Schools and clubs need a small four-wheel robot car that children of ten and up build from a kit and then program to find its own way round a room. A second lesson rebuilds the same kit as a tracked car, with no extra parts. The children use screwdrivers, a hex key, a small spanner and pliers; an adult may solder.

The schools already teach on the Arduino Uno, so the car must carry one: 68.6 × 53.4 mm, fed with 7 to 12 V, programmed through a USB-B plug with an 11.5 × 10.5 mm boot. The plug must go in without dismantling the car. One switch must stop the wheels, even with USB connected. A child changes the battery without tools. Existing accessories bolt to the front on two upright M3 screws 60 mm apart.

The maker is a small teaching-kit firm with a laser cutter, a small mill and lathe, and resin and filament printers. Sheet metal, moulding, castings, electronics and fasteners can be bought in.

| Target | Value |
|---|---|
| Volume | 100 kits a year |
| Storage box, inside | 210 × 170 × 110 mm |
| Mass, ready to run | 600 g at most |
| Payload at the rear | 0.1 kg |
| Speed on a smooth floor | at least 0.25 m/s |
| Running time | 0.5 h |
| Ground clearance | at least 12 mm |
| Turning | on the spot, on smooth floor and short carpet |
| Sees obstacles | from 5 cm to 2 m ahead |
| Flat hand pressed on top | 50 N |
| Surroundings | indoors, dry, up to 35 °C |
| Material and bought parts | 40 euros a kit |

## Design

### What the car has to survive

Driving loads are small. With its payload the car weighs about 0.5 kg, or 5 N. The child's hand at 50 N is ten times that, so it sizes the cover and axles. Turning on the spot sizes the layout, because four fixed wheels must scrub sideways.

A mould costing 3,000 euros would add 30 euros to each of the first year's 100 kits, against an aim of 40. The body and running gear are therefore filament-printed in PLA, which is stiff and adequate at 35 °C. Each piece needs a flat face to print on and slopes or short bridges instead of supports.

### Wheels that become tracks

Plain tyred wheels would be simpler, but they leave nothing to build a track from. Each wheel instead wears a closed ring of ten hinged links at 17.2 mm pitch, driven by ten teeth. The ring measures 60.7 mm over its knuckles.

The wheelbase is 4.5 pitches, 77.4 mm. A belt then needs ten links round the two half wheels and nine in the straight runs, 19 in all. Two belts use 38 of the kit's 40 links, and no tensioner is needed.

### Two driven wheels, and weight over them

Four motors would turn the car most surely, but they double the cost and current of the drive. A steered axle needs a linkage and can't turn on the spot. I drive the rear pair and run the two sides at different speeds.

The driven wheels must drag the front ones sideways. They push at 61.4 mm from the centreline, and the idlers resist at 77.4 mm from the driven axle. At equal friction the driven axle needs 77.4 / (77.4 + 61.4) = 56% of the weight. I ask for 62%, to allow for scrub under wide, flat-sided treads.

Motors and battery therefore lie behind the driven axle, which I estimate gives it 71%. Turning the motors forward moves 58 g by about 54 mm. That shifts the centre of mass 7 mm and leaves about 62%, with no margin. The price is length: the motors end 52.8 mm behind the axle, at 169.2 mm from the front face, so the tub is 173 mm long.

### Two storeys

With everything in one storey, a controller lying across the car would open its USB port into the 16.7 mm gap between two tyres, where fingers can't follow the plug. Lying lengthwise, it would face the motors or the nose.

So the lower storey, a tub 88 mm wide and 35 mm high, holds motors and driver. A deck let in flush with its rim carries the rest. The USB port then looks out of a window above the front tyre. On bosses of 4.2 mm the controller would hold the boot's underside at 58.2 mm, below a belt's top at 60.7 mm, and the left belt would have to come off for every program. Bosses of 8.2 mm lift the boot to 62.2 mm. The jack's plug points rearward, because the leads of an upright one would meet the cover's roof. A cab at the front holds the sensor, a cover protects the controller, and switch and battery stay open at the tail.

### Motors and battery chosen together

One 9 V nickel-metal-hydride block gives 8.4 V and weighs 45 g. Six AA cells would hold up better under load but weigh about 115 g more. If the prints come out nearly solid, at an estimated 530 g, that breaks the 600 g limit.

The block's 1.3 ohm speaks against hungry motors. Two gearmotors that stall at 1.5 A on 6 V are 2 ohm together. With 2.3 ohm in block and fuses they draw 2 A and pull the supply to 5.3 V. The 1:120 TT gearmotor stalls at 0.8 A; two of them draw about 1.4 A and leave about 6 V. That is still short of the 7 V that the controller needs, so a step-up converter under the deck feeds its jack with 9 V. The maker sets the converter's trimmer and then sleeves it, so that no child can turn it. The converter would bear hungrier motors too, but these already push harder than the wheels grip, so hungrier ones would only drain the block sooner.

- **Speed:** at 0.03 N m the motor keeps 120 × (1 − 0.03/0.14) = 94 rpm at 6 V. The ring lays down 188 mm a turn, which gives 0.29 m/s.
- **Force:** 0.12 N m at a 30.3 mm radius is 4 N a wheel, 8 N in all. Even at a friction of 0.85 the unloaded driven axle passes only 0.85 × 0.71 × 4.2 = 2.5 N, so the wheels slip before the motors stall.

### Axles without ball bearings

The cost aim speaks for plain bearings. Each drive wheel sits on its gearmotor's flatted shaft and is carried by the gearbox's own plain bearings. Each idler turns on a steel sleeve, 4 mm across and 20 mm long, clamped by an M3 screw. The idler's hub is 19.4 mm long between its stops, so the sleeve sets 0.6 mm of end play however hard a child tightens the screw.

A flat hand on the middle of the cover puts about 17 N on each idler, 17.4 mm out from the tub's wall. That is 290 N mm, or 216 MPa in the screw's thread root with the sleeve ignored, which a steel cap screw carries. At a front corner of the cover one idler takes about 45 N. That makes about 590 MPa, close to the 640 MPa at which a class 8.8 screw yields, and tightening adds its own tension.

### Eyes, switch and wiring

A low-cost infrared distance sensor reaches about 0.8 m. The HC-SR04 ultrasonic module is rated from 2 cm to 4 m, so it goes behind two round holes in the cab.

A two-pole toggle switch cuts both of the battery's leads, and a motor branch and a logic branch leave its tags. The controller is fed through its jack, whose diode keeps USB power out of the motor branch, so the switch should stop the wheels on USB too. A resettable fuse in the motor branch holds 0.4 A and trips at 0.8 A; one jammed wheel draws about 0.9 A. It doesn't cover the logic branch and the battery's own leads, where a short could draw 9.8 / 1.3 = 7.5 A from a full block, enough to burn a child. A second resettable fuse is therefore spliced into the red lead at the battery snap. With the wheels slipping it carries 0.4 + 0.1 = 0.5 A, so it holds 0.75 A, or about 0.65 A at 35 °C, and trips at 1.5 A. Through its 0.3 ohm a short still draws 9.8 / 1.6 = 6.1 A, which trips it within seconds.

Twenty leads join the boards, motors, switch and battery. Twelve of them cross the deck, through three openings of 20 × 7 mm; the rangefinder's plug passes a throat under the cab. None crosses a moving joint.

### Building and servicing it

1. Slide the deck's nuts into the tub's posts and bolt in the motors.
2. Pin the links round each wheel and fit the wheels from outside.
3. Drop the driver into its slots and plug in the motors.
4. Build and wire the deck on the table, with cab, switch, converter, controller and battery.
5. Push its two hanging plugs onto the driver, lower the deck and drive four screws.
6. Snap on the cover.

The children's tools suit all the fasteners; whether a child can press in the link pins with pliers has to be tried.

The battery is held by a hook-and-loop strap. The car must be switched off before it is changed, because a block touched to its snap the wrong way round could ruin the converter and the driver. A child may forget, so protection against reversed polarity must be added; the model has none yet. Spreading the cover's side walls at its open rear frees the cover.

### Check against the brief

| Target | Verdict |
|---|---|
| 100 a year | Not shown: no piece needs a mould, but the printing hours for a kit's 48 printed pieces have to be worked out |
| Storage box | Met: 180 × 147 × 98 mm in 210 × 170 × 110 mm |
| Mass | Met by estimate: 432 g, about 530 g if the prints fill solid |
| Payload 0.1 kg | To be tested: about 87% of the weight is then on the rear axle, so starts must be ramped |
| Speed | Met by calculation: 0.29 m/s at 6 V, against 0.25 m/s |
| Running time | To be tested: 250 mAh at 0.3 A is 0.83 h on paper; I expect about 37 minutes |
| Ground clearance | Met: 15.8 mm with the rings standing on their flats, against 12 mm |
| Turning | To be tested, above all on carpet |
| Sight | To be tested: the module's rating covers it |
| 50 N flat hand | Missed at the cover's rear corners, where a drive shaft is at its yield; elsewhere to be tested: as a flat strip 84 mm wide, 70 mm long and 2 mm thick, the roof sees 11 MPa under an even load and 22 MPa if it all lands on the crown; the axles are weak at the corners |
| Indoors, 35 °C | To be tested beside the motors: PLA softens near 60 °C |
| 40 euros | Not costed; plain bearings, two motors, one battery block and no moulds serve it, but the parts list must be priced before release |
| Tracked rebuild | To be tested |
| USB plug | Met by calculation for the stated boot, on wheels and on tracks: its underside at 62.2 mm clears a belt's top at 60.7 mm by 1.5 mm |
| Controller fed with 7 to 12 V | Met by calculation: the converter gives its jack 9 V, even while both motors start together or stall and the supply falls to about 6 V; a full block can't lift it above 9.8 V |
| Switch | Met on the battery; to be tested on USB, as the controller's live signal pins may leak a little current into the driver |
| Battery change | Met as to tools: strap and snap open by hand; the harm from a reversed block stays open |
| Accessories | Open: the lugs take two M3 screws 60 mm apart, but only 5.6 mm deep; the school must tell us its screws' reach, and longer ones need through holes |

Weak spots still to be settled:

- **Idler screws:** the 50 N on a front corner of the cover leaves them little margin. The parts list names no strength class yet; it must call for 12.9, which yields at about 1,080 MPa.
- **Drive shafts:** if the 50 N lands on a rear corner of the cover, one shaft carries about 37 N at 18.9 mm. That is 69 MPa in its flatted section, about where acetal yields. A collar on the tub's wall must carry the wheel's hub; its fit and friction have to be worked out.
- **Supply:** a nearly flat block may reset the controller when both motors start together or stall. A full one gives 9.8 V, close to the driver's 10 V limit. Ramped starts must be tried on a flat block, and a driver with a higher limit fitted if a freshly charged one exceeds 10 V.
- **Fuse:** with the wheels slipping the motors draw about 0.4 A, all that the fuse holds, so long turns in a warm room may trip it: at 35 °C it holds only about 0.35 A. The next size trips only at 1 A, more than a jammed wheel draws, so each motor needs its own fuse instead, which holds 0.3 A and trips at 0.6 A.
- **Grip:** hard PLA links slip early on smooth floors. If the car then fails to turn, those of the driven wheels need rubber soles.
- **Plugs:** the jumpers on the boards' own headers aren't keyed and go by wire colour. One turned round could ruin the rangefinder, so its plugs need keyed housings and headers to match.

The model that follows doesn't yet have the collar on the tub's wall. That holds up its release, because without it the car misses your brief at the cover's rear corners.

design.py (build123d, millimetres) builds the pieces and their assembly, and ends with product, the parts list, where each made piece names the folder of its shop programs. Its other words: bodies: what moves as one, the first standing still; joins: how the copies of a body hold; joints: a tree, each at 0 in the pose drawn; holds_by: the pair that keeps a setting, or hand, or load; rolls: how it runs on the floor; cables: drawn only; order: each copy with the way it comes from, and how far; show: about six seconds of the product at work; along: threaded on before the wire is fixed; in_place: wound, tied or threaded where it sits; yearly: how many are made in a year; spec: the ratings, loads, sizes and flows of such a product; drives: what moves each axis; tools: tool points with their payload. Part 1 of 2:

FILE: design.py
"""A printed four-wheel robot kit. x runs across it (+x is its left), y from the tub's face to the rear, z up."""
import math

from build123d import *


SIDES = (1, -1)  # left, right
WALL = 2
GAP, SLIDE = 0.2, 0.3  # play of printed pieces that are pushed together, and of those that must drop in
LEAD_IN, RAMP = 0.4, 1  # chamfers that guide a piece in
LAYER = 0.2
UP = (Align.CENTER, Align.CENTER, Align.MIN)
DOWN = (Align.CENTER, Align.CENTER, Align.MAX)

# Fasteners
M3, M3_CLEAR = 3, 3.4
NUT_FLATS, NUT_H, LOCKNUT_H = 5.5, 2.4, 4  # ISO 4032 and ISO 10511 M3
NUT_SLOT_W, NUT_SLOT_H = NUT_FLATS + GAP, NUT_H + GAP
WASHER_D, WASHER_BORE, WASHER_T = 7, 3.2, 0.5  # ISO 7089 M3
SUNK_HEAD_D, SUNK_HEAD_PROUD, DECK_SCREW_L = 5.5, 0.3, 10  # ISO 7046 M3
TAPPING_D, TAPPING_PILOT = 2.9, 2.3
SMALL_SCREW_D, SMALL_SCREW_PILOT, SMALL_SCREW_CLEAR = 2.2, 1.7, 2.6  # tapping screws of hubs and controller
CAB_SCREW_L, BOARD_SCREW_L, HUB_SCREW_L, MOTOR_SCREW_L, AXLE_L = 9.5, 6.5, 9.5, 25, 30
SLEEVE_D, SLEEVE_BORE, SLEEVE_L = 4, 3.2, 20  # M3 spacer sleeve that an idler runs on

# Links: x toward the tongue, y across, z outward
LINKS, LINK_PITCH, LINK_T, LINK_W = 10, 17.2, 5, 18
WINDOW_W, WINDOW_END, BAR_END, TONGUE_W = 6, 0.4, 4.4, 4.8
EAR_SPAN, EAR_L, EAR_T, EAR_R, LINK_EDGE = 23.4, 7.8, 2.7, 0.8, 0.3
PIN_D, PIN_L = 2, 20  # ISO 8742: three ridges on its middle third swell it to 2.15
PIN_TIGHT, PIN_FREE = PIN_D, 2.4  # drilled in the tongue, printed in the prongs
LINK_ANGLE = 360 / LINKS
LINK_R = LINK_PITCH / 2 / math.tan(math.radians(LINK_ANGLE / 2))
PITCH_R = LINK_PITCH / 2 / math.sin(math.radians(LINK_ANGLE / 2))

# Wheels: z outward along the axle, from the middle of the tread
RIM_D, DRUM_D, WHEEL_W, RIM_LAND, DRUM_W = 52, 47.4, 24, 1.2, 18.6
INNER_RIM_LAND = 0.9
SPOKES, STAR_ROOT_D, STAR_TIP_D, STAR_TIP_ANGLE, POCKET_DEPTH = 5, 23, 45, 12.5, 5
RECESS_D, BOSS_D, BOSS_BORE, ROOT_CHAMFER = 20, 8.6, 6.1, 1.2
TOOTH_D, TOOTH_TIP_D, TOOTH_H, TOOTH_R, TOOTH_ANGLE = 5.4, 2.6, 3, 1.2, -10.5
TOOTH_LAG = 6.5  # degrees from a window's middle to its link's middle
DRUM_BORE, WEB_T, HUB_D, RIB_T = 44, 1.6, 10, 1.2
HUB_WEB, HUB_GAP = 3, 0.8
IDLER_BORE, END_PLAY = SLEEVE_D + GAP, 0.6
TREAD_X, FRONT_Y = 61.4, 39
WHEELBASE = 4.5 * LINK_PITCH  # 19 links also close round both wheels of a side, with no tensioner
REAR_Y = FRONT_Y + WHEELBASE
AXLE_Z = PITCH_R + LINK_T / 2

# TT gearmotor: z along the shaft from the face on the wall, x toward the motor
GEARBOX_H, GEARBOX_T, GEARBOX_NOSE, GEARBOX_L, GEARBOX_R = 22.4, 18.8, 11.2, 37, 5
NECK_L, NECK_T, TAB_L, TAB_T, TAB_HOLE = 11.5, 17.4, 5, 2.7, 2.8
BAND_W, BAND_T = 8, 1  # the strap that keeps the motor in the neck
HOOK_X, HOOK_L, HOOK_W, HOOK_OUT = 28.5, 4.5, 3, 1.6  # its hooks stand proud of the case's faces
SHAFT_D, SHAFT_FLATS, SHAFT_OUT, FLAT_L, SHAFT_PLAY = 5.4, 3.7, 9, 8.5, 0.1
MOUNT_X, MOUNT_PITCH, PEG_X, PEG_D, PEG_H = 20.6, 17.5, 11.2, 4, 1.8
MOTOR_D, MOTOR_T, MOTOR_L, MOTOR_BOSS_D, MOTOR_BOSS_L = 20, 15, 25, 10, 2  # size 130
MOTOR_X = GEARBOX_L - GEARBOX_NOSE
TAG_X, TAG_PITCH, TAG_W, TAG_T, TAG_H = MOTOR_X + 22.5, 10, 2, 0.5, 4
TAG_Z = -(GEARBOX_T + MOTOR_T) / 2
DISC_D, DISC_T, DISC_LEAD_D, DISC_OFF = 5, 2.4, 0.5, 6  # 100 nF

# Tub: z from its underside
TUB_W, TUB_L, TUB_H, TUB_R = 88, 173, 35, 2.5
TUB_Z = AXLE_Z - GEARBOX_H / 2 - WALL
DECK_Z = TUB_Z + TUB_H
DECK_T, DECK_R = 2.4, 1
INNER_X = TUB_W / 2 - WALL
AXLE_HEAD_X = TUB_W / 2 + WASHER_T + SLEEVE_L
IDLER_HUB_END = TUB_W / 2 + WASHER_T + END_PLAY / 2 - TREAD_X
IDLER_SEAT = AXLE_HEAD_X - END_PLAY / 2 - TREAD_X
LUG_PITCH, LUG_W, LUG_OUT, LUG_DROP, LUG_H, LUG_ROOT_H, LUG_R = 60, 7.4, 6.8, 5, 6, 10.5, 0.8
LUG_HOLE_Y, LUG_ROOF = -3, 1.8
BARS, BAR_H, BAR_OUT = ((16.4, 3.8), (32.4, 11.9)), 4, 0.6  # length, drop from the rim
STRIPE_Y, STRIPE_L, STRIPE_DROP, STRIPE_H, STRIPE_DEPTH = 12.5, 32, 5.4, 4, 0.4  # a recess in each side
SCREW_X, SCREW_IN = 38.3, 5.8
DECK_SCREWS = [(s * SCREW_X, y) for y in (SCREW_IN, TUB_L - SCREW_IN) for s in SIDES]
POST_W, POST_H, POST_ROOF, LEDGE_W, LEDGE_T = 8.2, 6, 3, 1.5, 1
PAD_W, PAD_T, SHAFT_HOLE = 16, 2, 7
TRAP_W, TRAP_T, TRAP_RISE = 10, 5.8, 5  # holds an idler's locknut
NUT_WINDOW_W, NUT_WINDOW_L, NUT_WINDOW_R, SPOT_D, SPOT_DEPTH = 12, 16, 1, 6.2, 0.5
HOOK_WINDOW_L, HOOK_WINDOW_H, HOOK_WINDOW_R = 14, 10, 2  # lets a gearmotor lie flat on the wall

# Boards, headers and jumper plugs
PCB_T, PIN_PITCH, PIN_W, PIN_OUT, PIN_BASE = 1.6, 2.54, 0.64, 6, 2.5
PLUG_L, PLUG_T, CONTACT_W = 14, 2.5, 0.6
XH_W, XH_T, XH_H, XH_WALL, XH_FLOOR, XH_KEY, XH_PLUG_L = 7.4, 5.8, 7, 0.8, 2, 1.2, 7.8  # JST XH, two ways
BARREL_D, BARREL_L, BARREL_PIN, BARREL_OFF = 5.5, 9.5, 2, 0.5  # DC plug 5.5 x 2.1
ELBOW_D, ELBOW_L, TAIL_Z, TAIL_L, TAIL_DS = 9.5, 11, 6.5, 18, (8, 5)  # its right-angle moulding

# MX1508 motor driver: x across, y up, z out of its parts side
DRIVER_W, DRIVER_H, DRIVER_Y, DRIVER_EDGE = 25, 21, 86, 2.2
DRIVER_Z = DECK_Z - DECK_T - 2 * LAYER - DRIVER_H / 2  # the deck shuts its slots, two layers above it
MOTOR_HEADERS = [(s * 5.5, DRIVER_H / 2 - DRIVER_EDGE) for s in SIDES]
SUPPLY_SOCKET = (-6.5, -4.5)
SLOT_DEPTH, SLOT_POST_W, SLOT_POST_L, SLOT_POST_H = 1.5, 5.4, 8, 24

# Cab and cover: z from the deck
CAB_W, CAB_L, CAB_H, CAB_ROOF_R, CAB_SHOULDER_R = 69, 27.5, 28.5, 105, 2.2
EYE_PITCH, EYE_Z, EYE_HOLE = 26, 12.8, 16.4
MOUTH_W, MOUTH_H, MOUTH_R = 8, 3.7, 0.8
BROW_W, BROW_H, BROW_Z, RECESS_DEPTH = 11.6, 1.8, 24.2, 0.6
CHEEK_L, CHEEK_H, CHEEK_Z = 23, 5, 11.2
COLLAR_D, FOOT_W, FOOT_H, FOOT_X, CAB_SCREW_Y = 19.2, 7, 9.5, 29.5, 20
STUD_Y, STUD_D, STUD_H, STUD_SLOT_L = 9, 3, 2.4, 4.4
COVER_Y, COVER_L, COVER_H, COVER_ROOF_R, COVER_SHOULDER_R = CAB_L + SLIDE, 78.2, 45.6, 100, 4.5
PORT_Y, PORT_Z, PORT_W, PORT_H, PORT_R = 56.7, 14.6, 20, 13.6, 3
CATCH_L, CATCH_H, CATCH_LAND, CATCH_OUT = 8, 2.1, 0.4, 1.4

# HC-SR04 rangefinder: z forward from the board's front
SENSOR_W, SENSOR_H, SENSOR_HEADER, CAN_L = 45, 20, -8.3, 12
ANGLED_PIN_BACK, ANGLED_PIN_L = 4, 7.5  # its pins leave the back and turn down
CHIP_H = 1.75  # the tallest SOIC package (JEDEC MS-012)
SENSOR_CHIPS = [(-18.3, -0.5, 3.9, 9.9), (0, 0.5, 8.7, 3.9), (17, 0.5, 8.7, 3.9)]  # on its back: x, y, width, height
CAN_D, CAN_OUT = 16, 1.2
CAN_MOUTH, CAN_FLOOR, MESH_PITCH, MESH_WIRE, MESH_T, MESH_BACK = 13, 2, 0.9, 0.3, 0.2, 0.4
CONE_D, CONE_Z, LINER_T = 7.5, 7, 0.3
SENSOR_Y = CAN_L - CAN_OUT

# Arduino Uno: u along it and v across it, from the corner by its supply jack
UNO_L, UNO_W, UNO_X, UNO_LIFT = 68.6, 53.4, 28.3, 8.2
UNO_HOLES, UNO_PEG, UNO_HOLE_D = [(14, 2.5), (66.1, 7.6), (66.1, 35.5)], (15.3, 50.7), 3.2
USB_V, USB_W, USB_H, USB_L, USB_OUT = 38.1, 12, 11, 16.3, 6.3
JACK_V, JACK_Z, JACK_OUT = 7.6, 6.5, 1.8
DIGITAL_V, POWER_V, SOCKET_H = 50.8, 2.54, 8.5
D0_U, D8_U, VIN_U, A5_U = 63.5, 41.66, 45.72, 63.5
UNO_HEADERS = [(D0_U, DIGITAL_V, 8), (D8_U, DIGITAL_V, 10), (VIN_U, POWER_V, 8), (A5_U, POWER_V, 6)]  # last pin, row, ways
USB_Y = PORT_Y + 3  # a USB 2.0 B plug (boot 11.5 x 10.5) passes the window and clears a track's top by 1.5
UNO_Y = USB_Y + USB_V

# 9 V block (IEC 6HR61) and its snap, on their narrow side: x along it, from the studs' face
BATTERY_L, BATTERY_W, BATTERY_T, BATTERY_R = 46.4, 26.5, 17.5, 2
STUD_PITCH, TERMINAL_L, TERMINAL_DS = 12.7, 2.1, (5.8, 8.4)
SNAP_W, SNAP_H, SNAP_T, SNAP_OFF = 25, 13, 4.5, 0.5
SNAP_FUSE_W, SNAP_FUSE_T, SNAP_FUSE_L, SNAP_FUSE_Z = 11.4, 4, 18, 4  # over its sleeve; above the snap's middle
BATTERY_X, BATTERY_Y = -33, 157
STRAP_W, STRAP_T, STRAP_X = 10, 1.2, BATTERY_X + BATTERY_L / 2  # hook and loop
WIRE_D = 1.3  # 24 AWG, 3.5 A
TIE_W, TIE_T, TIE_HEAD, TIE_X, TIE_Y = 2.5, 1, 4, -16, 123

# MTS-202 two-pole toggle switch: z from the deck's underside
SWITCH_Y, SWITCH_W, SWITCH_L, SWITCH_H = 128, 12.7, 13, 10
BUSH_D, BUSH_L, BUSH_HOLE, BUSH_PITCH, PANEL_NUT_FLATS, PANEL_NUT_H = 6, 8.5, 6.4, 0.75, 8, 2
POLE_GAP, POLE_STEP, POLE_W, POLE_T, POLE_L = 4.8, 4.7, 2, 0.8, 4.5  # solder tags
PIVOT_Z, LEVER_L, BALL_D, THROW = 7, 11, 4, 24
LOCK_WASHER_D, LOCK_WASHER_BORE, LOCK_WASHER_T = 11, 6.4, 0.7
FUSE_D, FUSE_T, FUSE_OFF = 7.4, 3, 9

# MT3608 step-up converter, over its sleeve
CONVERTER_W, CONVERTER_L, CONVERTER_H = 18, 38, 15

# Deck fittings
GUIDE_T, GUIDE_H, GUIDE_L, FENCE_T, FENCE_H = 2.8, 7.4, 14, 2, 7
KEEPER_H = 3.8  # the tabs that keep the catches stay under the controller's edge
CATCH_YS = (78, COVER_Y + COVER_L - GUIDE_L / 2)
GUARD_X, GUARD_Y, GUARD_L, GUARD_H, GUARD_T = 34.9, 75, 16, 20, 2.8
UNO_BOSS_D, PEG_BOSS_D = 6.5, 4.5
BACK_POST_X, BACK_POST_W, BACK_POST_H, BACK_POST_FOOT, BACK_POST_TOP = 20, 4, 16, 7, 2.4
OPENING_W, OPENING_L, OPENING_R, SCREW_ROOM = 20, 7, 2, 8
SIGNAL_OPENING, REAR_OPENING, SUPPLY_OPENING = (-15.5, 37), (-21, 103), (21, 103)
CONVERTER_X, CONVERTER_Y = SUPPLY_OPENING[0], 58  # it hangs under the deck, ahead of that opening
THROAT_Y, THROAT_W, THROAT_L = 5, 16, 16  # the opening behind the mouth


def row(ways):
    """Places of a header's pins about its middle."""
    return [(k - (ways - 1) / 2) * PIN_PITCH for k in range(ways)]


def on_uno(u, v):
    return UNO_X - u, UNO_Y - v


def arch(width, height, roof_r, shoulder_r):
    """Upright walls under a round roof, standing on y = 0."""
    with BuildSketch(mode=Mode.PRIVATE) as outline:
        Rectangle(width, height + 1, align=(Align.CENTER, Align.MIN))
        with Locations((0, height - roof_r)):
            Circle(roof_r, mode=Mode.INTERSECT)
        fillet(outline.vertices().filter_by(lambda v: v.Y > 1), shoulder_r)
    return outline.sketch


def across(y):
    """Sketch plane across the robot: x, z, with its normal forward."""
    return Plane.XZ.offset(-y)


def bridge_steps(span, hole):
    """Two layers that lead from a pocket's roof into a hole, so that the roof prints as straight bridges"""
    with BuildPart(mode=Mode.PRIVATE) as steps:
        Box(hole, span, LAYER, align=UP)
        Box(hole, hole, 2 * LAYER, align=UP)
    return steps.part


def nut_slot():
    """Room for an ISO 4032 M3 nut under z = 0; it slides in from +x."""
    with BuildPart(mode=Mode.PRIVATE) as slot:
        with BuildSketch():
            RegularPolygon(NUT_SLOT_W / 2, 6, major_radius=False)
            Rectangle(POST_W, NUT_SLOT_W, align=(Align.MIN, Align.CENTER))
        extrude(amount=-NUT_SLOT_H)
        add(bridge_steps(NUT_SLOT_W, M3_CLEAR + GAP))
    return slot.part


def make_tub():
    """The lower storey."""
    axle_z, seat_z = AXLE_Z - TUB_Z, TUB_H - DECK_T
    with BuildPart() as tub:
        with BuildSketch():
            with Locations((0, TUB_L / 2)):
                RectangleRounded(TUB_W, TUB_L, TUB_R)
        extrude(amount=TUB_H)
        chamfer(tub.edges().group_by(Axis.Z)[0], LEAD_IN)
        with BuildSketch(Plane.XY.offset(WALL)):
            with Locations((0, TUB_L / 2)):
                RectangleRounded(TUB_W - 2 * WALL, TUB_L - 2 * WALL, TUB_R - WALL)
        extrude(amount=TUB_H, mode=Mode.SUBTRACT)

        # Ledges and corner posts carry the deck
        with BuildSketch(across(WALL)):
            Polygon((INNER_X, seat_z), (INNER_X - LEDGE_W, seat_z), (INNER_X - LEDGE_W, seat_z - LEDGE_T), (INNER_X, seat_z - LEDGE_T - LEDGE_W), align=None)
            mirror(about=Plane.YZ)
        extrude(amount=2 * WALL - TUB_L)
        # The posts stand out from the side walls on slopes, which leave room for the motors' cans
        for y in (WALL, TUB_L - WALL - POST_W):
            with BuildSketch(across(y)):
                Polygon((INNER_X, seat_z), (INNER_X - POST_W, seat_z), (INNER_X - POST_W, seat_z - POST_H), (INNER_X, seat_z - POST_H - POST_W), align=None)
                mirror(about=Plane.YZ)
            extrude(amount=-POST_W)
        for x, y in DECK_SCREWS:
            with Locations((x, y, seat_z)):
                Cylinder(M3_CLEAR / 2, POST_H + POST_W, align=DOWN, mode=Mode.SUBTRACT)
            with Locations(Location((x, y, seat_z - POST_ROOF), 90 if y < TUB_L / 2 else -90)):
                add(nut_slot(), mode=Mode.SUBTRACT)

        # Accessory lugs, each with a slot for an ISO 4032 M3 nut
        top = TUB_H - LUG_DROP
        for side in SIDES:
            x = side * LUG_PITCH / 2
            with BuildSketch(Plane.YZ.offset(x)):
                Polygon((0, top), (-LUG_OUT, top), (-LUG_OUT, top - LUG_H), (0, top - LUG_ROOT_H), align=None)
            extrude(amount=LUG_W / 2, both=True)
            with BuildSketch(Plane.XY.offset(top)):
                with Locations((x, 0)):
                    Rectangle(LUG_W, LUG_OUT, align=(Align.CENTER, Align.MAX))
                    RectangleRounded(LUG_W, 2 * LUG_OUT, LUG_R, mode=Mode.SUBTRACT)
            extrude(amount=-LUG_ROOT_H, mode=Mode.SUBTRACT)
            with Locations((x, LUG_HOLE_Y, top)):
                Cylinder(M3_CLEAR / 2, LUG_H - LEAD_IN, align=DOWN, mode=Mode.SUBTRACT)
            with Locations(Location((x, LUG_HOLE_Y, top - LUG_ROOF), 90 + side * 90)):
                add(nut_slot(), mode=Mode.SUBTRACT)

        # Grille bars
        for length, drop in BARS:
            with BuildSketch(Plane.YZ):
                z = TUB_H - drop
                Polygon((0, z + BAR_H / 2), (-BAR_OUT, z + BAR_H / 2), (-BAR_OUT, z - BAR_H / 2 + BAR_OUT / 2), (0, z - BAR_H / 2 - BAR_OUT / 2), align=None)
            extrude(amount=length / 2, both=True)

        # Side stripes
        with BuildSketch(across(STRIPE_Y)):
            x, z = TUB_W / 2, TUB_H - STRIPE_DROP
            Polygon((x, z), (x - STRIPE_DEPTH, z - STRIPE_DEPTH), (x - STRIPE_DEPTH, z - STRIPE_H), (x, z - STRIPE_H), align=None)
            mirror(about=Plane.YZ)
        extrude(amount=-STRIPE_L, mode=Mode.SUBTRACT)

        # Pads for the idler axles, each with a trap that an ISO 10511 M3 locknut drops into
        for side in SIDES:
            with Locations((side * (INNER_X - PAD_T / 2), FRONT_Y, WALL)):
                Box(PAD_T, PAD_W, seat_z - WALL, align=UP)
            with Locations((side * (INNER_X - PAD_T - TRAP_T / 2), FRONT_Y, WALL)):
                Box(TRAP_T, TRAP_W, axle_z + TRAP_RISE - WALL, align=UP)
            with BuildSketch(Plane.YZ.offset(side * (INNER_X - PAD_T))):
                with Locations((FRONT_Y, axle_z)):
                    RegularPolygon(NUT_SLOT_W / 2, 6, major_radius=False, rotation=90)
                    half = NUT_SLOT_W / 2
                    Polygon((-half, 0), (half, 0), (half, TRAP_RISE - RAMP), (half + LEAD_IN, TRAP_RISE), (-half - LEAD_IN, TRAP_RISE), (-half, TRAP_RISE - RAMP), align=None)
            extrude(amount=-side * (LOCKNUT_H + GAP), mode=Mode.SUBTRACT)
        # Holes for the idler axles, and for the TT gearmotors' shaft, peg, screws, strap and hook
        with BuildSketch(Plane.YZ):
            with Locations((FRONT_Y, axle_z)):
                Circle((M3 + GAP) / 2)
            with Locations((REAR_Y, axle_z)):
                Circle(SHAFT_HOLE / 2)
            with Locations((REAR_Y + PEG_X, axle_z)):
                Circle(PEG_D / 2 + GAP)
            with Locations(*[(REAR_Y + MOUNT_X, axle_z + s * MOUNT_PITCH / 2) for s in SIDES]):
                Circle(M3_CLEAR / 2)
            with Locations((REAR_Y + MOTOR_X + NECK_L / 2, axle_z)):
                RectangleRounded(HOOK_WINDOW_L, HOOK_WINDOW_H, HOOK_WINDOW_R)
        extrude(amount=TUB_W / 2, both=True, mode=Mode.SUBTRACT)
        # Spot faces let the motor screws reach through their locknuts
        for side in SIDES:
            with BuildSketch(Plane.YZ.offset(side * TUB_W / 2)):
                with Locations(*[(REAR_Y + MOUNT_X, axle_z + s * MOUNT_PITCH / 2) for s in SIDES]):
                    Circle(SPOT_D / 2)
            extrude(amount=-side * SPOT_DEPTH, mode=Mode.SUBTRACT)
        # Through these windows in the floor a spanner holds the motors' lower locknuts, and air reaches the motors
        with BuildSketch():
            with Locations(*[(s * (INNER_X - GEARBOX_T - NUT_WINDOW_W / 2 + NUT_WINDOW_R), REAR_Y + MOUNT_X) for s in SIDES]):
                RectangleRounded(NUT_WINDOW_W, NUT_WINDOW_L, NUT_WINDOW_R)
        extrude(amount=WALL, mode=Mode.SUBTRACT)

        # Slotted posts for the driver board
        slot_y, slot_z = DRIVER_Y + PCB_T / 2, DRIVER_Z - DRIVER_H / 2 - TUB_Z
        with Locations(*[(s * (DRIVER_W / 2 - SLOT_DEPTH + SLOT_POST_W / 2), slot_y, WALL) for s in SIDES]):
            Box(SLOT_POST_W, SLOT_POST_L, SLOT_POST_H, align=UP)
        with BuildSketch(Plane.YZ):
            half, mouth = (PCB_T + SLIDE) / 2, WALL + SLOT_POST_H
            with Locations((slot_y, 0)):
                Polygon((-half, slot_z), (half, slot_z), (half, mouth - RAMP), (half + LEAD_IN, mouth), (-half - LEAD_IN, mouth), (-half, mouth - RAMP), align=None)
        extrude(amount=DRIVER_W / 2 + SLIDE, both=True, mode=Mode.SUBTRACT)
    return tub.part


def make_deck():
    """The upper storey's floor, let in flush between the tub's walls; z = 0 is its upper face."""
    edge_x = INNER_X - SLIDE
    with BuildPart() as deck:
        with BuildSketch():
            with Locations((0, TUB_L / 2)):
                RectangleRounded(2 * edge_x, TUB_L - 2 * (WALL + SLIDE), DECK_R)
        extrude(amount=-DECK_T)
        chamfer(deck.edges().group_by(Axis.Z)[0], LEAD_IN)
        with Locations(*DECK_SCREWS):
            CounterSinkHole(M3_CLEAR / 2, SUNK_HEAD_D / 2, counter_sink_angle=90)

        # Tabs that guide the cover; the low ones have pockets for its catches
        # The last pair ends with the cover, so that its front wall can't seat there if it is turned round
        for y, height, lead in ((COVER_Y + WALL + SLIDE + GUIDE_L / 2, GUIDE_H, RAMP), *[(y, KEEPER_H, LEAD_IN) for y in CATCH_YS]):
            with BuildSketch(across(y)):
                Polygon((edge_x - GUIDE_T, 0), (edge_x, 0), (edge_x, height - lead), (edge_x - lead, height), (edge_x - GUIDE_T, height), align=None)
                mirror(about=Plane.YZ)
            extrude(amount=GUIDE_L / 2, both=True)
        with Locations(*[(s * edge_x, y) for s in SIDES for y in CATCH_YS]):
            Box(2 * CATCH_OUT, CATCH_L + 2 * LEAD_IN, CATCH_H + SLIDE, align=UP, mode=Mode.SUBTRACT)

        # Studs that locate the cab, and posts that back the HC-SR04 rangefinder behind its two outer chips
        with Locations(*[(s * FOOT_X, STUD_Y) for s in SIDES]):
            Cylinder(STUD_D / 2, STUD_H, align=UP)
        chamfer(deck.edges(Select.LAST).group_by(Axis.Z)[-1], LEAD_IN)
        back = SENSOR_Y + PCB_T + CHIP_H + SLIDE
        for side in SIDES:
            with BuildSketch(Plane.YZ.offset(side * BACK_POST_X)):
                Polygon((back, 0), (back + BACK_POST_FOOT, 0), (back + BACK_POST_TOP, BACK_POST_H), (back + RAMP, BACK_POST_H), (back, BACK_POST_H - 2 * RAMP), align=None)
            extrude(amount=BACK_POST_W / 2, both=True)

        # Bosses and a peg on the Arduino Uno's hole pattern
        with Locations(*[on_uno(*hole) for hole in UNO_HOLES]):
            Cylinder(UNO_BOSS_D / 2, UNO_LIFT, align=UP)
        with Locations(*[(*on_uno(*hole), UNO_LIFT) for hole in UNO_HOLES]):
            Hole(SMALL_SCREW_PILOT / 2)
        with Locations(on_uno(*UNO_PEG)):
            Cylinder(PEG_BOSS_D / 2, UNO_LIFT, align=UP)
            Cylinder(UNO_HOLE_D / 2 - GAP, UNO_LIFT + PCB_T + RAMP, align=UP)
        chamfer(deck.edges(Select.LAST).group_by(Axis.Z)[-1], LEAD_IN)
        # This wall shields the controller from fingers at the window
        with Locations((GUARD_X, GUARD_Y)):
            Box(GUARD_T, GUARD_L, GUARD_H, align=UP)

        # Pocket for the largest 9 V block (IEC 6HR61), with gaps for its strap and round the deck's screws
        half = BATTERY_T / 2 + SLIDE
        near, far = BATTERY_X - SNAP_OFF - SNAP_T - SLIDE, BATTERY_X + BATTERY_L + SLIDE
        with BuildSketch():
            with Locations(((near + far) / 2, BATTERY_Y)):
                RectangleRounded(far - near + 2 * FENCE_T, 2 * (half + FENCE_T), FENCE_T)
                Rectangle(far - near, 2 * half, mode=Mode.SUBTRACT)
            with Locations((STRAP_X, BATTERY_Y)):
                Rectangle(STRAP_W + 2 * RAMP, 2 * BATTERY_W, mode=Mode.SUBTRACT)
            with Locations(*DECK_SCREWS):
                Rectangle(SCREW_ROOM, SCREW_ROOM, mode=Mode.SUBTRACT)
        extrude(amount=FENCE_H)

        # Hole for the MTS-202 switch's M6 bush; its nut and toothed washer keep it from turning
        with Locations((0, SWITCH_Y)):
            Hole(BUSH_HOLE / 2)
        chamfer(deck.edges(Select.LAST).group_by(Axis.Z)[0], LEAD_IN)

        # The rangefinder's pins and plug pass down through the throat
        with BuildSketch():
            with Locations((0, THROAT_Y + THROAT_L / 2)):
                RectangleRounded(THROAT_W, THROAT_L, OPENING_R)
        extrude(amount=-DECK_T, mode=Mode.SUBTRACT)

        # Wire openings, slots for the strap and the cable ties, and holes for the cab's screws
        with BuildSketch():
            with Locations(SIGNAL_OPENING, REAR_OPENING, SUPPLY_OPENING):
                RectangleRounded(OPENING_W, OPENING_L, OPENING_R)
            with Locations(*[(STRAP_X, BATTERY_Y + s * (BATTERY_T / 2 + STRAP_T)) for s in SIDES]):
                Rectangle(STRAP_W + RAMP, 2 * STRAP_T)
            with Locations(*[(TIE_X + s * (WIRE_D + TIE_T), TIE_Y) for s in SIDES], *[(CONVERTER_X + s * (CONVERTER_W / 2 + TIE_T), CONVERTER_Y) for s in SIDES]):
                Rectangle(2 * TIE_T, TIE_W + 2 * SLIDE)
            with Locations(*[(s * FOOT_X, CAB_SCREW_Y) for s in SIDES]):
                Circle(M3_CLEAR / 2)
        extrude(amount=-DECK_T, mode=Mode.SUBTRACT)
    return deck.part


def make_cab():
    eyes = [(s * EYE_PITCH / 2, EYE_Z) for s in SIDES]
    with BuildPart() as cab:
        with BuildSketch(across(0)):
            add(arch(CAB_W, CAB_H, CAB_ROOF_R, CAB_SHOULDER_R))
        extrude(amount=-CAB_L)
        # The room inside leaves a foot along each wall
        with BuildSketch(across(WALL)):
            add(arch(CAB_W - 2 * WALL, CAB_H - WALL, CAB_ROOF_R - WALL, 1))
            with Locations(*[(s * FOOT_X, 0) for s in SIDES]):
                Rectangle(FOOT_W, 2 * FOOT_H, mode=Mode.SUBTRACT)
        extrude(amount=-CAB_L, mode=Mode.SUBTRACT)
        with Locations(*[(s * FOOT_X, CAB_SCREW_Y) for s in SIDES]):
            Cylinder(TAPPING_PILOT / 2, FOOT_H, align=UP, mode=Mode.SUBTRACT)
        # A round hole takes the deck's left stud, and a slot the right one
        with BuildSketch():
            with Locations((FOOT_X, STUD_Y)):
                Circle(STUD_D / 2 + GAP)
            with Locations((-FOOT_X, STUD_Y)):
                SlotOverall(STUD_SLOT_L, STUD_D + 2 * GAP)
        extrude(amount=STUD_H + LEAD_IN, mode=Mode.SUBTRACT)

        # The HC-SR04's cans slide into these collars until its board bears on them
        with BuildSketch(across(WALL)):
            with Locations(*eyes):
                Circle(COLLAR_D / 2)
        extrude(amount=WALL - SENSOR_Y)
        with BuildSketch(across(0)):
            with Locations(*eyes):
                Circle(EYE_HOLE / 2)
        extrude(amount=-SENSOR_Y, mode=Mode.SUBTRACT)
        chamfer(cab.edges(Select.LAST).filter_by(GeomType.CIRCLE).group_by(Axis.Y)[-1].filter_by(lambda e: e.radius < COLLAR_D / 2 - GAP), LEAD_IN)

        # Mouth, brow and cheeks
        with BuildSketch(across(0)):
            RectangleRounded(MOUTH_W, 2 * MOUTH_H, MOUTH_R)
        extrude(amount=-WALL, mode=Mode.SUBTRACT)
        with BuildSketch(across(0)):
            with Locations((0, BROW_Z)):
                Rectangle(BROW_W, BROW_H)
        extrude(amount=-RECESS_DEPTH, mode=Mode.SUBTRACT)
        with Locations(*[(s * CAB_W / 2, CAB_L / 2, CHEEK_Z) for s in SIDES]):
            Box(2 * RECESS_DEPTH, CHEEK_L, CHEEK_H, mode=Mode.SUBTRACT)
    return cab.part


def make_cover():
    """A hood with a front wall."""
    with BuildPart() as cover:
        with BuildSketch(across(COVER_Y)):
            add(arch(TUB_W, COVER_H, COVER_ROOF_R, COVER_SHOULDER_R))
        extrude(amount=-COVER_L)
        with BuildSketch(across(COVER_Y + WALL)):
            add(arch(TUB_W - 2 * WALL, COVER_H - WALL, COVER_ROOF_R - WALL, COVER_SHOULDER_R - WALL))
        extrude(amount=-COVER_L, mode=Mode.SUBTRACT)
        # Window for a USB-B plug
        with BuildSketch(Plane.YZ.offset(INNER_X)):
            with Locations((PORT_Y, PORT_Z)):
                RectangleRounded(PORT_W, PORT_H, PORT_R)
        extrude(amount=WALL, mode=Mode.SUBTRACT)
        # Catches that snap into the deck's tabs; spreading the walls at the open rear frees them
        for side in SIDES:
            for y in CATCH_YS:
                wall = Plane(origin=(side * INNER_X, y, CATCH_H), x_dir=(0, -side, 0), z_dir=(-side, 0, 0))
                with BuildSketch(wall):
                    Rectangle(CATCH_L, CATCH_H, align=(Align.CENTER, Align.MAX))
                with BuildSketch(wall.offset(CATCH_OUT)):
                    Rectangle(CATCH_L - 2 * CATCH_OUT, CATCH_LAND, align=(Align.CENTER, Align.MAX))
                loft()
    return cover.part


def sprocket(hub_end):
    """The star, drum, rims and teeth that all four wheels share; the hub reaches inward to z = hub_end."""
    face, rim, drum = WHEEL_W / 2, RIM_D / 2, DRUM_D / 2
    web = face - POCKET_DEPTH - WEB_T
    with BuildPart(mode=Mode.PRIVATE) as wheel:
        # The drum is hollow from the inner side
        with BuildSketch(Plane.XZ):
            Polygon((0, face), (0, hub_end), (HUB_D / 2 - LEAD_IN, hub_end), (HUB_D / 2, hub_end + LEAD_IN), (HUB_D / 2, web), (DRUM_BORE / 2, web),
                    (DRUM_BORE / 2, -face), (rim, -face), (rim, INNER_RIM_LAND - face), (drum, -DRUM_W / 2), (drum, DRUM_W / 2),
                    (rim, face - RIM_LAND), (rim, face - GAP), (rim - GAP, face), align=None)
        revolve(axis=Axis.Z)
        # Ribs behind the spokes
        with BuildSketch(Plane.XY.offset(web)):
            with PolarLocations((DRUM_BORE + HUB_D) / 4, SPOKES):
                Rectangle((DRUM_BORE - HUB_D) / 2 + 1, RIB_T)
        extrude(amount=-web - DRUM_W / 2)

        # Five pockets leave the star
        corner = math.radians((360 / SPOKES - STAR_TIP_ANGLE) / 2)
        tip_x, tip_y = STAR_TIP_D / 2 * math.cos(corner), STAR_TIP_D / 2 * math.sin(corner)
        with BuildSketch(mode=Mode.PRIVATE) as pocket:
            with BuildLine():
                Polyline((tip_x, tip_y), (STAR_ROOT_D / 2, 0), (tip_x, -tip_y))
                ThreePointArc((tip_x, -tip_y), (STAR_TIP_D / 2, 0), (tip_x, tip_y))
            make_face()
        with BuildSketch(Plane.XY.offset(face)):
            Circle(RECESS_D / 2)
            Circle(BOSS_D / 2, mode=Mode.SUBTRACT)
            with PolarLocations(0, SPOKES, start_angle=180 / SPOKES):
                add(pocket.sketch)
        extrude(amount=-POCKET_DEPTH, mode=Mode.SUBTRACT)
        # Chamfers at the roots of boss and rim carry the pockets' floors as they are printed
        with BuildSketch(Plane.XZ):
            for r, way in ((BOSS_D / 2, 1), (STAR_TIP_D / 2, -1)):
                with Locations((r, face - POCKET_DEPTH)):
                    Polygon((0, 0), (way * ROOT_CHAMFER, 0), (0, ROOT_CHAMFER), align=None)
        revolve(axis=Axis.Z)

        # One rounded tooth for each link's window
        with BuildPart(mode=Mode.PRIVATE) as tooth:
            with BuildSketch() as flank:
                Polygon((drum - 1, 0), (drum + TOOTH_H, 0), (drum + TOOTH_H, TOOTH_TIP_D / 2), (drum - GAP, TOOTH_D / 2), (drum - 1, TOOTH_D / 2), align=None)
                fillet(flank.vertices().group_by(Axis.X)[-1].sort_by(Axis.Y)[-1], TOOTH_R)
            revolve(axis=Axis.X)
        with PolarLocations(0, LINKS, start_angle=TOOTH_ANGLE):
            add(tooth.part)
    return wheel.part


def make_drive_wheel():
    hub_end, shaft_end = TUB_W / 2 + HUB_GAP - TREAD_X, INNER_X + SHAFT_OUT - TREAD_X
    with BuildPart() as wheel:
        add(sprocket(hub_end))
        # Socket for the TT gearmotor's flatted shaft, and a seat for the screw that keeps the wheel on it
        with BuildSketch(Plane.XY.offset(shaft_end)):
            Circle((SHAFT_D + GAP) / 2)
            Rectangle(2 * SHAFT_D, SHAFT_FLATS + GAP, mode=Mode.INTERSECT)
        extrude(amount=hub_end - shaft_end, mode=Mode.SUBTRACT)
        chamfer(wheel.faces().sort_by(Axis.Z)[0].inner_wires()[0].edges(), LEAD_IN)
        with Locations((0, 0, WHEEL_W / 2)):
            CounterBoreHole(SMALL_SCREW_CLEAR / 2, BOSS_BORE / 2, WHEEL_W / 2 - shaft_end - HUB_WEB)
        with Locations(Location((0, 0, shaft_end + HUB_WEB), (180, 0, 0))):
            add(bridge_steps(BOSS_BORE - LEAD_IN, SMALL_SCREW_CLEAR + GAP), mode=Mode.SUBTRACT)
    return wheel.part


def make_idler_wheel():
    with BuildPart() as wheel:
        add(sprocket(IDLER_HUB_END))
        # It runs on a spacer sleeve, under the head of an ISO 4762 M3 screw that lies deep in the hub
        with Locations((0, 0, WHEEL_W / 2)):
            CounterBoreHole(IDLER_BORE / 2, BOSS_BORE / 2, WHEEL_W / 2 - IDLER_SEAT)
        with Locations(Location((0, 0, IDLER_SEAT), (180, 0, 0))):
            add(bridge_steps(BOSS_BORE - 2 * LEAD_IN, IDLER_BORE + GAP), mode=Mode.SUBTRACT)
        chamfer(wheel.faces().sort_by(Axis.Z)[0].inner_wires()[0].edges(), LEAD_IN)
    return wheel.part


def make_link():
    with BuildPart() as link:
        with BuildSketch(Plane.XZ):
            SlotCenterToCenter(LINK_PITCH, LINK_T)
        extrude(amount=LINK_W / 2, both=True)
        chamfer(link.faces().filter_by(Axis.Y).edges(), LINK_EDGE)
        # Ears that reach over the wheel's rims
        with BuildPart() as ears:
            with BuildSketch(Plane.XY.offset(LINK_T / 2)):
                RectangleRounded(EAR_L, EAR_SPAN, EAR_R)
            extrude(amount=-EAR_T)
            chamfer(ears.edges().group_by(Axis.Z)[-1], LINK_EDGE)
        # The window leaves two prongs, the two corners a tongue
        with BuildSketch():
            with Locations((WINDOW_END, 0)):
                Rectangle(LINK_PITCH, WINDOW_W, align=(Align.MAX, Align.CENTER))
            with Locations(*[(BAR_END, s * (TONGUE_W + LINK_W) / 2) for s in SIDES]):
                Rectangle(LINK_PITCH, LINK_W, align=(Align.MIN, Align.CENTER))
        extrude(amount=LINK_T, both=True, mode=Mode.SUBTRACT)
        with BuildSketch(Plane.XZ):
            with Locations((-LINK_PITCH / 2, 0)):
                Circle(PIN_FREE / 2)
            with Locations((LINK_PITCH / 2, 0)):
                Circle(PIN_TIGHT / 2)
        extrude(amount=LINK_W / 2, both=True, mode=Mode.SUBTRACT)
        # Every mouth of the pin holes leads the pin in
        chamfer(link.edges(Select.LAST).filter_by(GeomType.CIRCLE).filter_by(lambda e: e.is_closed), LINK_EDGE)
    return link.part


# Bought units

def motor_section(d, t):
    with BuildSketch(mode=Mode.PRIVATE) as section:
        Circle(d / 2)
        Rectangle(d + 1, t, mode=Mode.INTERSECT)
    return section.sketch


MOTOR_FACE = Plane(origin=(MOTOR_X, 0, -GEARBOX_T / 2), x_dir=(0, 1, 0), z_dir=(1, 0, 0))


def make_gearbox():
    with BuildPart() as case:
        with BuildSketch() as plan:
            with Locations((MOTOR_X, 0)):
                Rectangle(GEARBOX_L, GEARBOX_H, align=(Align.MAX, Align.CENTER))
            fillet(plan.vertices().group_by(Axis.X)[0], GEARBOX_R)
        extrude(amount=-GEARBOX_T)
        with BuildSketch(MOTOR_FACE):
            add(motor_section(GEARBOX_H - GAP, NECK_T))
            Rectangle(BAND_W, NECK_T + 2 * BAND_T)  # the strap's loop round the motor is left off
            add(motor_section(MOTOR_D, MOTOR_T), mode=Mode.SUBTRACT)
        extrude(amount=NECK_L)
        with BuildSketch(MOTOR_FACE.offset(HOOK_X - MOTOR_X)):
            Rectangle(HOOK_W, GEARBOX_T + 2 * HOOK_OUT)
            Rectangle(HOOK_W, NECK_T, mode=Mode.SUBTRACT)
        extrude(amount=HOOK_L)
        with Locations((-GEARBOX_NOSE - TAB_L / 2, 0, -GEARBOX_T / 2)):
            Box(TAB_L, TAB_L, TAB_T)
            Hole(TAB_HOLE / 2)
        with Locations((PEG_X, 0)):
            Cylinder(PEG_D / 2, PEG_H, align=UP)
        chamfer(case.edges().group_by(Axis.Z)[-1], LEAD_IN)
        Hole((SHAFT_D + SHAFT_PLAY) / 2)
        with Locations(*[(MOUNT_X, s * MOUNT_PITCH / 2) for s in SIDES]):
            Hole((M3 + GAP) / 2)
    return case.part


def make_motor():
    with BuildPart() as motor:
        with BuildSketch(MOTOR_FACE):
            add(motor_section(MOTOR_D, MOTOR_T))
        extrude(amount=MOTOR_L)
        with BuildSketch(MOTOR_FACE.offset(MOTOR_L)):
            Circle(MOTOR_BOSS_D / 2)
        extrude(amount=MOTOR_BOSS_L)
        with Locations(*[(TAG_X, s * TAG_PITCH / 2, TAG_Z) for s in SIDES]):
            Box(TAG_W, TAG_T, TAG_H, align=DOWN)
    return motor.part


def make_output_shaft():
    with BuildPart() as shaft:
        with Locations((0, 0, -GEARBOX_T / 2)):
            Cylinder(SHAFT_D / 2, GEARBOX_T + 2 * (SHAFT_OUT - FLAT_L))
        with BuildSketch(Plane.XY.offset(SHAFT_OUT)):
            add(motor_section(SHAFT_D, SHAFT_FLATS))
        extrude(amount=-GEARBOX_T - 2 * SHAFT_OUT)
        with Locations((0, 0, SHAFT_OUT)):
            Hole(SMALL_SCREW_PILOT / 2, FLAT_L)
    return shaft.part


def leaded_disc(d, t, reach, pitch):
    """A disc whose two leads run along +x to tags at that reach."""
    inner, outer, knee = (pitch - DISC_LEAD_D) / 2, (pitch + DISC_LEAD_D) / 2, reach - 2
    with BuildPart(mode=Mode.PRIVATE) as disc:
        Cylinder(d / 2, t)
        fillet(disc.edges().filter_by(GeomType.CIRCLE), 1)
        with BuildSketch():
            Polygon((0, 0), (knee, inner), (reach + 1, inner), (reach + 1, outer), (knee - 0.2, outer), (-0.3, 0.4), align=None)
            mirror(about=Plane.XZ)
        extrude(amount=DISC_LEAD_D / 2, both=True)
    return disc.part


def make_capacitor():
    return leaded_disc(DISC_D, DISC_T, DISC_OFF, TAG_PITCH - TAG_T - DISC_LEAD_D)


def make_fuse():
    return leaded_disc(FUSE_D, FUSE_T, FUSE_OFF, POLE_STEP)


def pin_header(ways):
    with BuildPart(mode=Mode.PRIVATE) as header:
        Box(ways * PIN_PITCH, PLUG_T, PIN_BASE, align=UP)
        with Locations(*[(x, 0, PIN_BASE) for x in row(ways)]):
            Box(PIN_W, PIN_W, PIN_OUT, align=UP)
    return header.part


def xh_socket():
    """A JST XH socket; the slot in its wall takes the plug's key."""
    with BuildPart(mode=Mode.PRIVATE) as socket:
        Box(XH_T, XH_W, XH_H, align=UP)
        with Locations((0, 0, XH_FLOOR)):
            Box(XH_T - 2 * XH_WALL, XH_W - 2 * XH_WALL, XH_H, align=UP, mode=Mode.SUBTRACT)
            Box(XH_T, XH_KEY, XH_H, align=(Align.MIN, Align.CENTER, Align.MIN), mode=Mode.SUBTRACT)
        with Locations(*[(0, y, XH_FLOOR) for y in row(2)]):
            Box(PIN_W, PIN_W, XH_H - XH_FLOOR - 1, align=UP)
    return socket.part


def make_supply_plug():
    with BuildPart() as plug:
        Box(XH_T - 2 * XH_WALL - 0.1, XH_W - 2 * XH_WALL - 0.1, XH_PLUG_L, align=UP)
        Box(XH_T / 2, XH_KEY - 0.1, XH_PLUG_L, align=(Align.MIN, Align.CENTER, Align.MIN))
        with Locations(*[(0, y) for y in row(2)]):
            Box(CONTACT_W, CONTACT_W, XH_H - XH_FLOOR, align=UP, mode=Mode.SUBTRACT)
    return plug.part


def make_barrel_plug():
    """A right-angle DC plug: its barrel points to -z, its lead leaves along +x; the sprung contact inside lies on the jack's pin."""
    with BuildPart() as plug:
        Cylinder(BARREL_D / 2, BARREL_L, align=DOWN)
        Cylinder(BARREL_PIN / 2, BARREL_L, align=DOWN, mode=Mode.SUBTRACT)
        Cylinder(ELBOW_D / 2, ELBOW_L, align=UP)
        chamfer(plug.edges().group_by(Axis.Z)[-1], LEAD_IN)
        with Locations(Location((0, 0, TAIL_Z), (0, 90, 0))):
            Cone(TAIL_DS[0] / 2, TAIL_DS[1] / 2, TAIL_L, align=UP)
    return plug.part


def on_driver_back(x, y):
    return Location((x, y, -PCB_T), (180, 0, 0))


def make_driver():
    """The module, with pin headers and a keyed supply socket soldered into its pads."""
    with BuildPart() as driver:
        Box(DRIVER_W, DRIVER_H, PCB_T, align=DOWN)
        with Locations(*[on_driver_back(*place) for place in MOTOR_HEADERS]):
            add(pin_header(2))
        with Locations(on_driver_back(*SUPPLY_SOCKET)):
            add(xh_socket())
        with Locations((0, DRIVER_EDGE - DRIVER_H / 2)):
            add(pin_header(4))
        with Locations((0, 1)):
            Box(4, 10, 1.6, align=UP)  # bridge chip
        with Locations((-6.5, 2), (6.5, 2)):
            Cylinder(2.5, 5.4, align=UP)  # supply capacitors
        with Locations((5, -4), (8, -4)):
            Box(1.2, 2, 0.8, align=UP)
    return driver.part


JACK_MOUTH = Plane(origin=(-JACK_OUT, JACK_V, JACK_Z), x_dir=(0, 0, 1), z_dir=(-1, 0, 0))


def make_controller():
    with BuildPart() as uno:
        with BuildSketch():
            Polygon((0, 0), (66, 0), (66, 2.5), (UNO_L, 5), (UNO_L, 38), (66, 40.5), (66, 51.9), (64.5, UNO_W), (0, UNO_W), align=None)
            with Locations(*UNO_HOLES, UNO_PEG):
                Circle(UNO_HOLE_D / 2, mode=Mode.SUBTRACT)
        extrude(amount=-PCB_T)
        with Locations((USB_L / 2 - USB_OUT, USB_V)):
            Box(USB_L, USB_W, USB_H, align=UP)
        with BuildSketch(Plane(origin=(-USB_OUT, USB_V, USB_H / 2), x_dir=(0, 1, 0), z_dir=(1, 0, 0))):
            Rectangle(8.5, 7.8)
            Rectangle(5.6, 3.2, mode=Mode.SUBTRACT)
        extrude(amount=8.5, mode=Mode.SUBTRACT)
        with Locations((-JACK_OUT, JACK_V)):
            Box(12.8, 9, 11, align=(Align.MIN, Align.CENTER, Align.MIN))  # supply jack
        with BuildSketch(JACK_MOUTH):
            Circle(3.15)
            Circle(BARREL_PIN / 2, mode=Mode.SUBTRACT)
        extrude(amount=BARREL_OFF - BARREL_L, mode=Mode.SUBTRACT)
        for last, v, ways in UNO_HEADERS:
            with Locations((last - (ways - 1) * PIN_PITCH / 2, v)):
                Box(ways * PIN_PITCH, PLUG_T, SOCKET_H, align=UP)
                with Locations(*[(x, 0, SOCKET_H) for x in row(ways)]):
                    Box(CONTACT_W, CONTACT_W, PIN_OUT + 1, align=DOWN, mode=Mode.SUBTRACT)
        with Locations((46.4, 16.4)):
            Box(35.5, 10, 4, align=UP)  # socket
            Box(35, 7, 7.5, align=UP)  # ATmega328P
        with Locations((18.5, 9.5), (25.5, 9.5)):
            Cylinder(3.15, 5.8, align=UP)  # supply capacitors
        with Locations((6, 49)):
            Box(6, 6, 2.5, align=UP)  # reset button
            Cylinder(1.6, 3.8, align=UP)
        with Locations((7.5, 18), (20, 35)):
            Box(6, 6, 1.5, align=UP)  # regulator and USB bridge
        with BuildSketch():
            with Locations((19, 26.5)):
                SlotOverall(11, 4.5)  # crystal
        extrude(amount=3.5)
        with Locations(*[Location((u, 27.9), 90) for u in (63.6, 66.1)]):
            add(pin_header(3))  # programming header
    return uno.part

def make_rangefinder():
    with BuildPart() as board:
        with BuildSketch():
            Rectangle(SENSOR_W, SENSOR_H)
            with GridLocations(SENSOR_W - 4, SENSOR_H - 3.5, 2, 2):
                Circle(0.9, mode=Mode.SUBTRACT)
        extrude(amount=-PCB_T)
        with BuildSketch():
            with Locations((0, 7.8)):
                SlotOverall(10, 3.8)  # crystal
        extrude(amount=3.5)
        for x, y, width, height in SENSOR_CHIPS:
            with Locations((x, y, -PCB_T)):
                Box(width, height, CHIP_H, align=DOWN)
        # Right-angle header
        with Locations((0, SENSOR_HEADER, -PCB_T)):
            Box(4 * PIN_PITCH, PLUG_T, PIN_BASE, align=DOWN)
            with Locations(*[(x, 0) for x in row(4)]):
                Box(PIN_W, PIN_W, ANGLED_PIN_BACK + PIN_W / 2, align=DOWN)
            with Locations(*[(x, -ANGLED_PIN_L / 2, -ANGLED_PIN_BACK) for x in row(4)]):
                Box(PIN_W, ANGLED_PIN_L, PIN_W)
    return board.part


def make_transducer():
    """An aluminium can with the sounding cone on its stem."""
    with BuildPart() as can:
        with BuildSketch(Plane.XZ) as section:
            Polygon((0, 0), (CAN_D / 2, 0), (CAN_D / 2, CAN_L), (CAN_MOUTH / 2, CAN_L), (CAN_MOUTH / 2, CAN_FLOOR), (1, CAN_FLOOR),
                    (1, CONE_Z - 2), (CONE_D / 2, CONE_Z - 0.4), (CONE_D / 2, CONE_Z), (0, CONE_Z - 1.8), align=None)
            fillet(section.vertices().group_by(Axis.Y)[-1].sort_by(Axis.X)[-1], 0.5)
        revolve(axis=Axis.Z)
    return can.part


def make_mesh():
    """The black gauze and its sleeve inside a can."""
    inner, top = CAN_MOUTH / 2 - LINER_T, CAN_L - MESH_BACK
    steps = [k * MESH_PITCH for k in range(-8, 9)]
    with BuildPart() as mesh:
        with BuildSketch(Plane.XZ):
            Polygon((CONE_D / 2 + GAP, CAN_FLOOR), (CAN_MOUTH / 2, CAN_FLOOR), (CAN_MOUTH / 2, top), (0, top), (0, top - MESH_T), (inner, top - MESH_T),
                    (inner, CAN_FLOOR + LINER_T), (CONE_D / 2 + GAP, CAN_FLOOR + LINER_T), align=None)
        revolve(axis=Axis.Z)
        with Locations(*[(x, y, top) for x in steps for y in steps if math.hypot(x, y) < inner - MESH_PITCH / 2 - 0.1]):
            Box(MESH_PITCH - MESH_WIRE, MESH_PITCH - MESH_WIRE, 1, mode=Mode.SUBTRACT)
    return mesh.part


def jumper_plug(ways, pins):
    """A 2.54 mm jumper housing; it mates at z = 0, and its wires leave upward."""
    with BuildPart(mode=Mode.PRIVATE) as plug:
        Box(ways * PIN_PITCH - 0.1, PLUG_T, PLUG_L, align=UP)
        with Locations(*[(x, 0) for x in row(ways)]):
            if pins:
                Box(PIN_W, PIN_W, PIN_OUT, align=DOWN)
            else:
                Box(CONTACT_W, CONTACT_W, PIN_OUT + 1, align=UP, mode=Mode.SUBTRACT)
    return plug.part


def make_socket_plug():
    return jumper_plug(4, pins=False)


def make_motor_plug():
    return jumper_plug(2, pins=False)


def make_pair_plug():
    return jumper_plug(2, pins=True)


def make_battery():
    with BuildPart() as battery:
        with BuildSketch(Plane.YZ):
            RectangleRounded(BATTERY_T, BATTERY_W, BATTERY_R)
        extrude(amount=BATTERY_L)
        with BuildSketch(Plane.YZ):
            for side, d in zip(SIDES, TERMINAL_DS):
                with Locations((0, side * STUD_PITCH / 2)):
                    Circle(d / 2)
        extrude(amount=-TERMINAL_L)
    return battery.part


def make_battery_snap():
    with BuildPart() as snap:
        with BuildSketch(Plane.YZ.offset(-SNAP_OFF)):
            RectangleRounded(SNAP_H, SNAP_W, 4)
        extrude(amount=-SNAP_T)
        with BuildSketch(Plane.YZ):
            for side, d in zip(SIDES, TERMINAL_DS):
                with Locations((0, side * STUD_PITCH / 2)):
                    Circle(d / 2)
        extrude(amount=-TERMINAL_L, mode=Mode.SUBTRACT)
    return snap.part


def make_snap_fuse():
    """It is spliced into the snap's red lead and sleeved; the snap's side lies at y = 0."""
    with BuildPart() as fuse:
        with BuildSketch(Plane.XZ):
            RectangleRounded(SNAP_FUSE_T, SNAP_FUSE_W, 1.5)
        extrude(amount=SNAP_FUSE_L)
    return fuse.part


def make_battery_strap():
    """It passes round the block and under the deck, and its ends lap on top; z = 0 is the deck's upper face."""
    with BuildPart() as strap:
        with BuildSketch(Plane.YZ):
            with Locations((0, (BATTERY_W - DECK_T) / 2)):
                RectangleRounded(BATTERY_T + 2 * STRAP_T, BATTERY_W + DECK_T + 2 * STRAP_T, STRAP_T)
                Rectangle(BATTERY_T, BATTERY_W + DECK_T, mode=Mode.SUBTRACT)
            with Locations((0, BATTERY_W + STRAP_T)):
                Rectangle(BATTERY_T - 2 * BATTERY_R, STRAP_T, align=(Align.CENTER, Align.MIN))
        extrude(amount=STRAP_W / 2, both=True)
    return strap.part


def cable_tie(width, drop):
    """It draws a load of that width and height against the deck's underside; z = 0 is the deck's upper face."""
    height = DECK_T + drop
    with BuildPart(mode=Mode.PRIVATE) as tie:
        with BuildSketch(Plane.XZ):
            with Locations((0, -height / 2)):
                RectangleRounded(width + 2 * TIE_T, height + 2 * TIE_T, TIE_T)
                Rectangle(width, height, mode=Mode.SUBTRACT)
        extrude(amount=TIE_W / 2, both=True)
        with Locations((-(width + TIE_HEAD) / 2, 0, -DECK_T)):
            Box(TIE_HEAD, TIE_HEAD, TIE_HEAD, align=DOWN)
    return tie.part


def make_cable_tie():
    """It holds the battery's two leads."""
    return cable_tie(2 * WIRE_D, WIRE_D)


def make_converter_tie():
    return cable_tie(CONVERTER_W, CONVERTER_H)


def make_converter():
    """The module in its sleeve, which brings all four leads out at the rear; it hangs from z = 0."""
    with BuildPart() as converter:
        with BuildSketch(Plane.XZ):
            with Locations((0, -CONVERTER_H / 2)):
                RectangleRounded(CONVERTER_W, CONVERTER_H, 2)
        extrude(amount=CONVERTER_L / 2, both=True)
    return converter.part


def make_switch():
    with BuildPart() as switch:
        Box(SWITCH_W, SWITCH_L, SWITCH_H, align=DOWN)
        Cylinder(BUSH_D / 2, BUSH_L, align=UP)
        with Locations((0, 0, BUSH_L)):
            Hole((BALL_D + 0.1) / 2, BUSH_L - PIVOT_Z + BALL_D / 2 + 0.05)
        with Locations((0, 0, -SWITCH_H)):
            with GridLocations(POLE_GAP, POLE_STEP, 2, 3):
                Box(POLE_W, POLE_T, POLE_L, align=DOWN)
    return switch.part


def make_switch_lever():
    with BuildPart() as lever:
        Sphere(BALL_D / 2)
        Cone(1.1, 1.5, LEVER_L, align=UP)
        fillet(lever.edges().group_by(Axis.Z)[-1], 1.2)
    return lever.part


# Standard parts

def hex_nut(flats, height, bore):
    with BuildPart(mode=Mode.PRIVATE) as nut:
        with BuildSketch():
            RegularPolygon(flats / 2, 6, major_radius=False)
            Circle(bore / 2, mode=Mode.SUBTRACT)
        extrude(amount=height)
    return nut.part


def make_nut():
    return hex_nut(NUT_FLATS, NUT_H, M3)


def make_panel_nut():
    return hex_nut(PANEL_NUT_FLATS, PANEL_NUT_H, BUSH_D)


def make_locknut():
    with BuildPart() as nut:
        add(hex_nut(NUT_FLATS, NUT_H, M3))
        Cylinder(2.6, LOCKNUT_H, align=UP)
        Hole(M3 / 2)
    return nut.part


def make_link_pin():
    """The ridges that bite into the tongue are left off"""
    with BuildPart() as pin:
        Cylinder(PIN_D / 2, PIN_L)
        chamfer(pin.edges().filter_by(GeomType.CIRCLE), 0.25)
    return pin.part


def make_lock_washer():
    """Its teeth are left off"""
    with BuildPart() as washer:
        Cylinder(LOCK_WASHER_D / 2, LOCK_WASHER_T, align=UP)
        Hole(LOCK_WASHER_BORE / 2)
    return washer.part


def make_washer():
    with BuildPart() as washer:
        Cylinder(WASHER_D / 2, WASHER_T, align=UP)
        Hole(WASHER_BORE / 2)
    return washer.part


def make_axle_sleeve():
    with BuildPart() as sleeve:
        Cylinder(SLEEVE_D / 2, SLEEVE_L, align=UP)
        Hole(SLEEVE_BORE / 2)
    return sleeve.part


def cross_recess(span):
    """A Phillips recess below z = 0."""
    with BuildPart(mode=Mode.PRIVATE) as recess:
        for plane in (Plane.XZ, Plane.YZ):
            with BuildSketch(plane):
                Polygon((-span / 2, 0), (-span / 6, -span / 2), (span / 6, -span / 2), (span / 2, 0), align=None)
            extrude(amount=span / 9, both=True)
    return recess.part


def pan_screw(d, length, head_d, head_h, point):
    with BuildPart(mode=Mode.PRIVATE) as screw:
        with BuildSketch(Plane.XZ) as section:
            Polygon((0, -length), (d / 2 - 0.45 * point, -length), (d / 2, point - length), (d / 2, 0), (head_d / 2, 0), (head_d / 2, head_h), (0, head_h), align=None)
            fillet(section.vertices().group_by(Axis.Y)[-1].sort_by(Axis.X)[-1], head_h / 2)
        revolve(axis=Axis.Z)
        with Locations((0, 0, head_h)):
            add(cross_recess(head_d / 2), mode=Mode.SUBTRACT)
    return screw.part


def make_motor_screw():
    return pan_screw(M3, MOTOR_SCREW_L, 5.6, 2.4, 0.4)


def make_cab_screw():
    return pan_screw(TAPPING_D, CAB_SCREW_L, 5.5, 2.4, 2.3)


def make_board_screw():
    return pan_screw(SMALL_SCREW_D, BOARD_SCREW_L, 4.2, 1.8, 1.8)


def make_hub_screw():
    return pan_screw(SMALL_SCREW_D, HUB_SCREW_L, 4.2, 1.8, 1.8)


def make_deck_screw():
    with BuildPart() as screw:
        with BuildSketch(Plane.XZ):
            tip = SUNK_HEAD_PROUD - DECK_SCREW_L
            Polygon((0, tip), (M3 / 2, tip), (M3 / 2, (M3 - SUNK_HEAD_D) / 2), (SUNK_HEAD_D / 2, 0), (SUNK_HEAD_D / 2, SUNK_HEAD_PROUD), (0, SUNK_HEAD_PROUD), align=None)
        revolve(axis=Axis.Z)
        with Locations((0, 0, SUNK_HEAD_PROUD)):
            add(cross_recess(3.2), mode=Mode.SUBTRACT)
    return screw.part
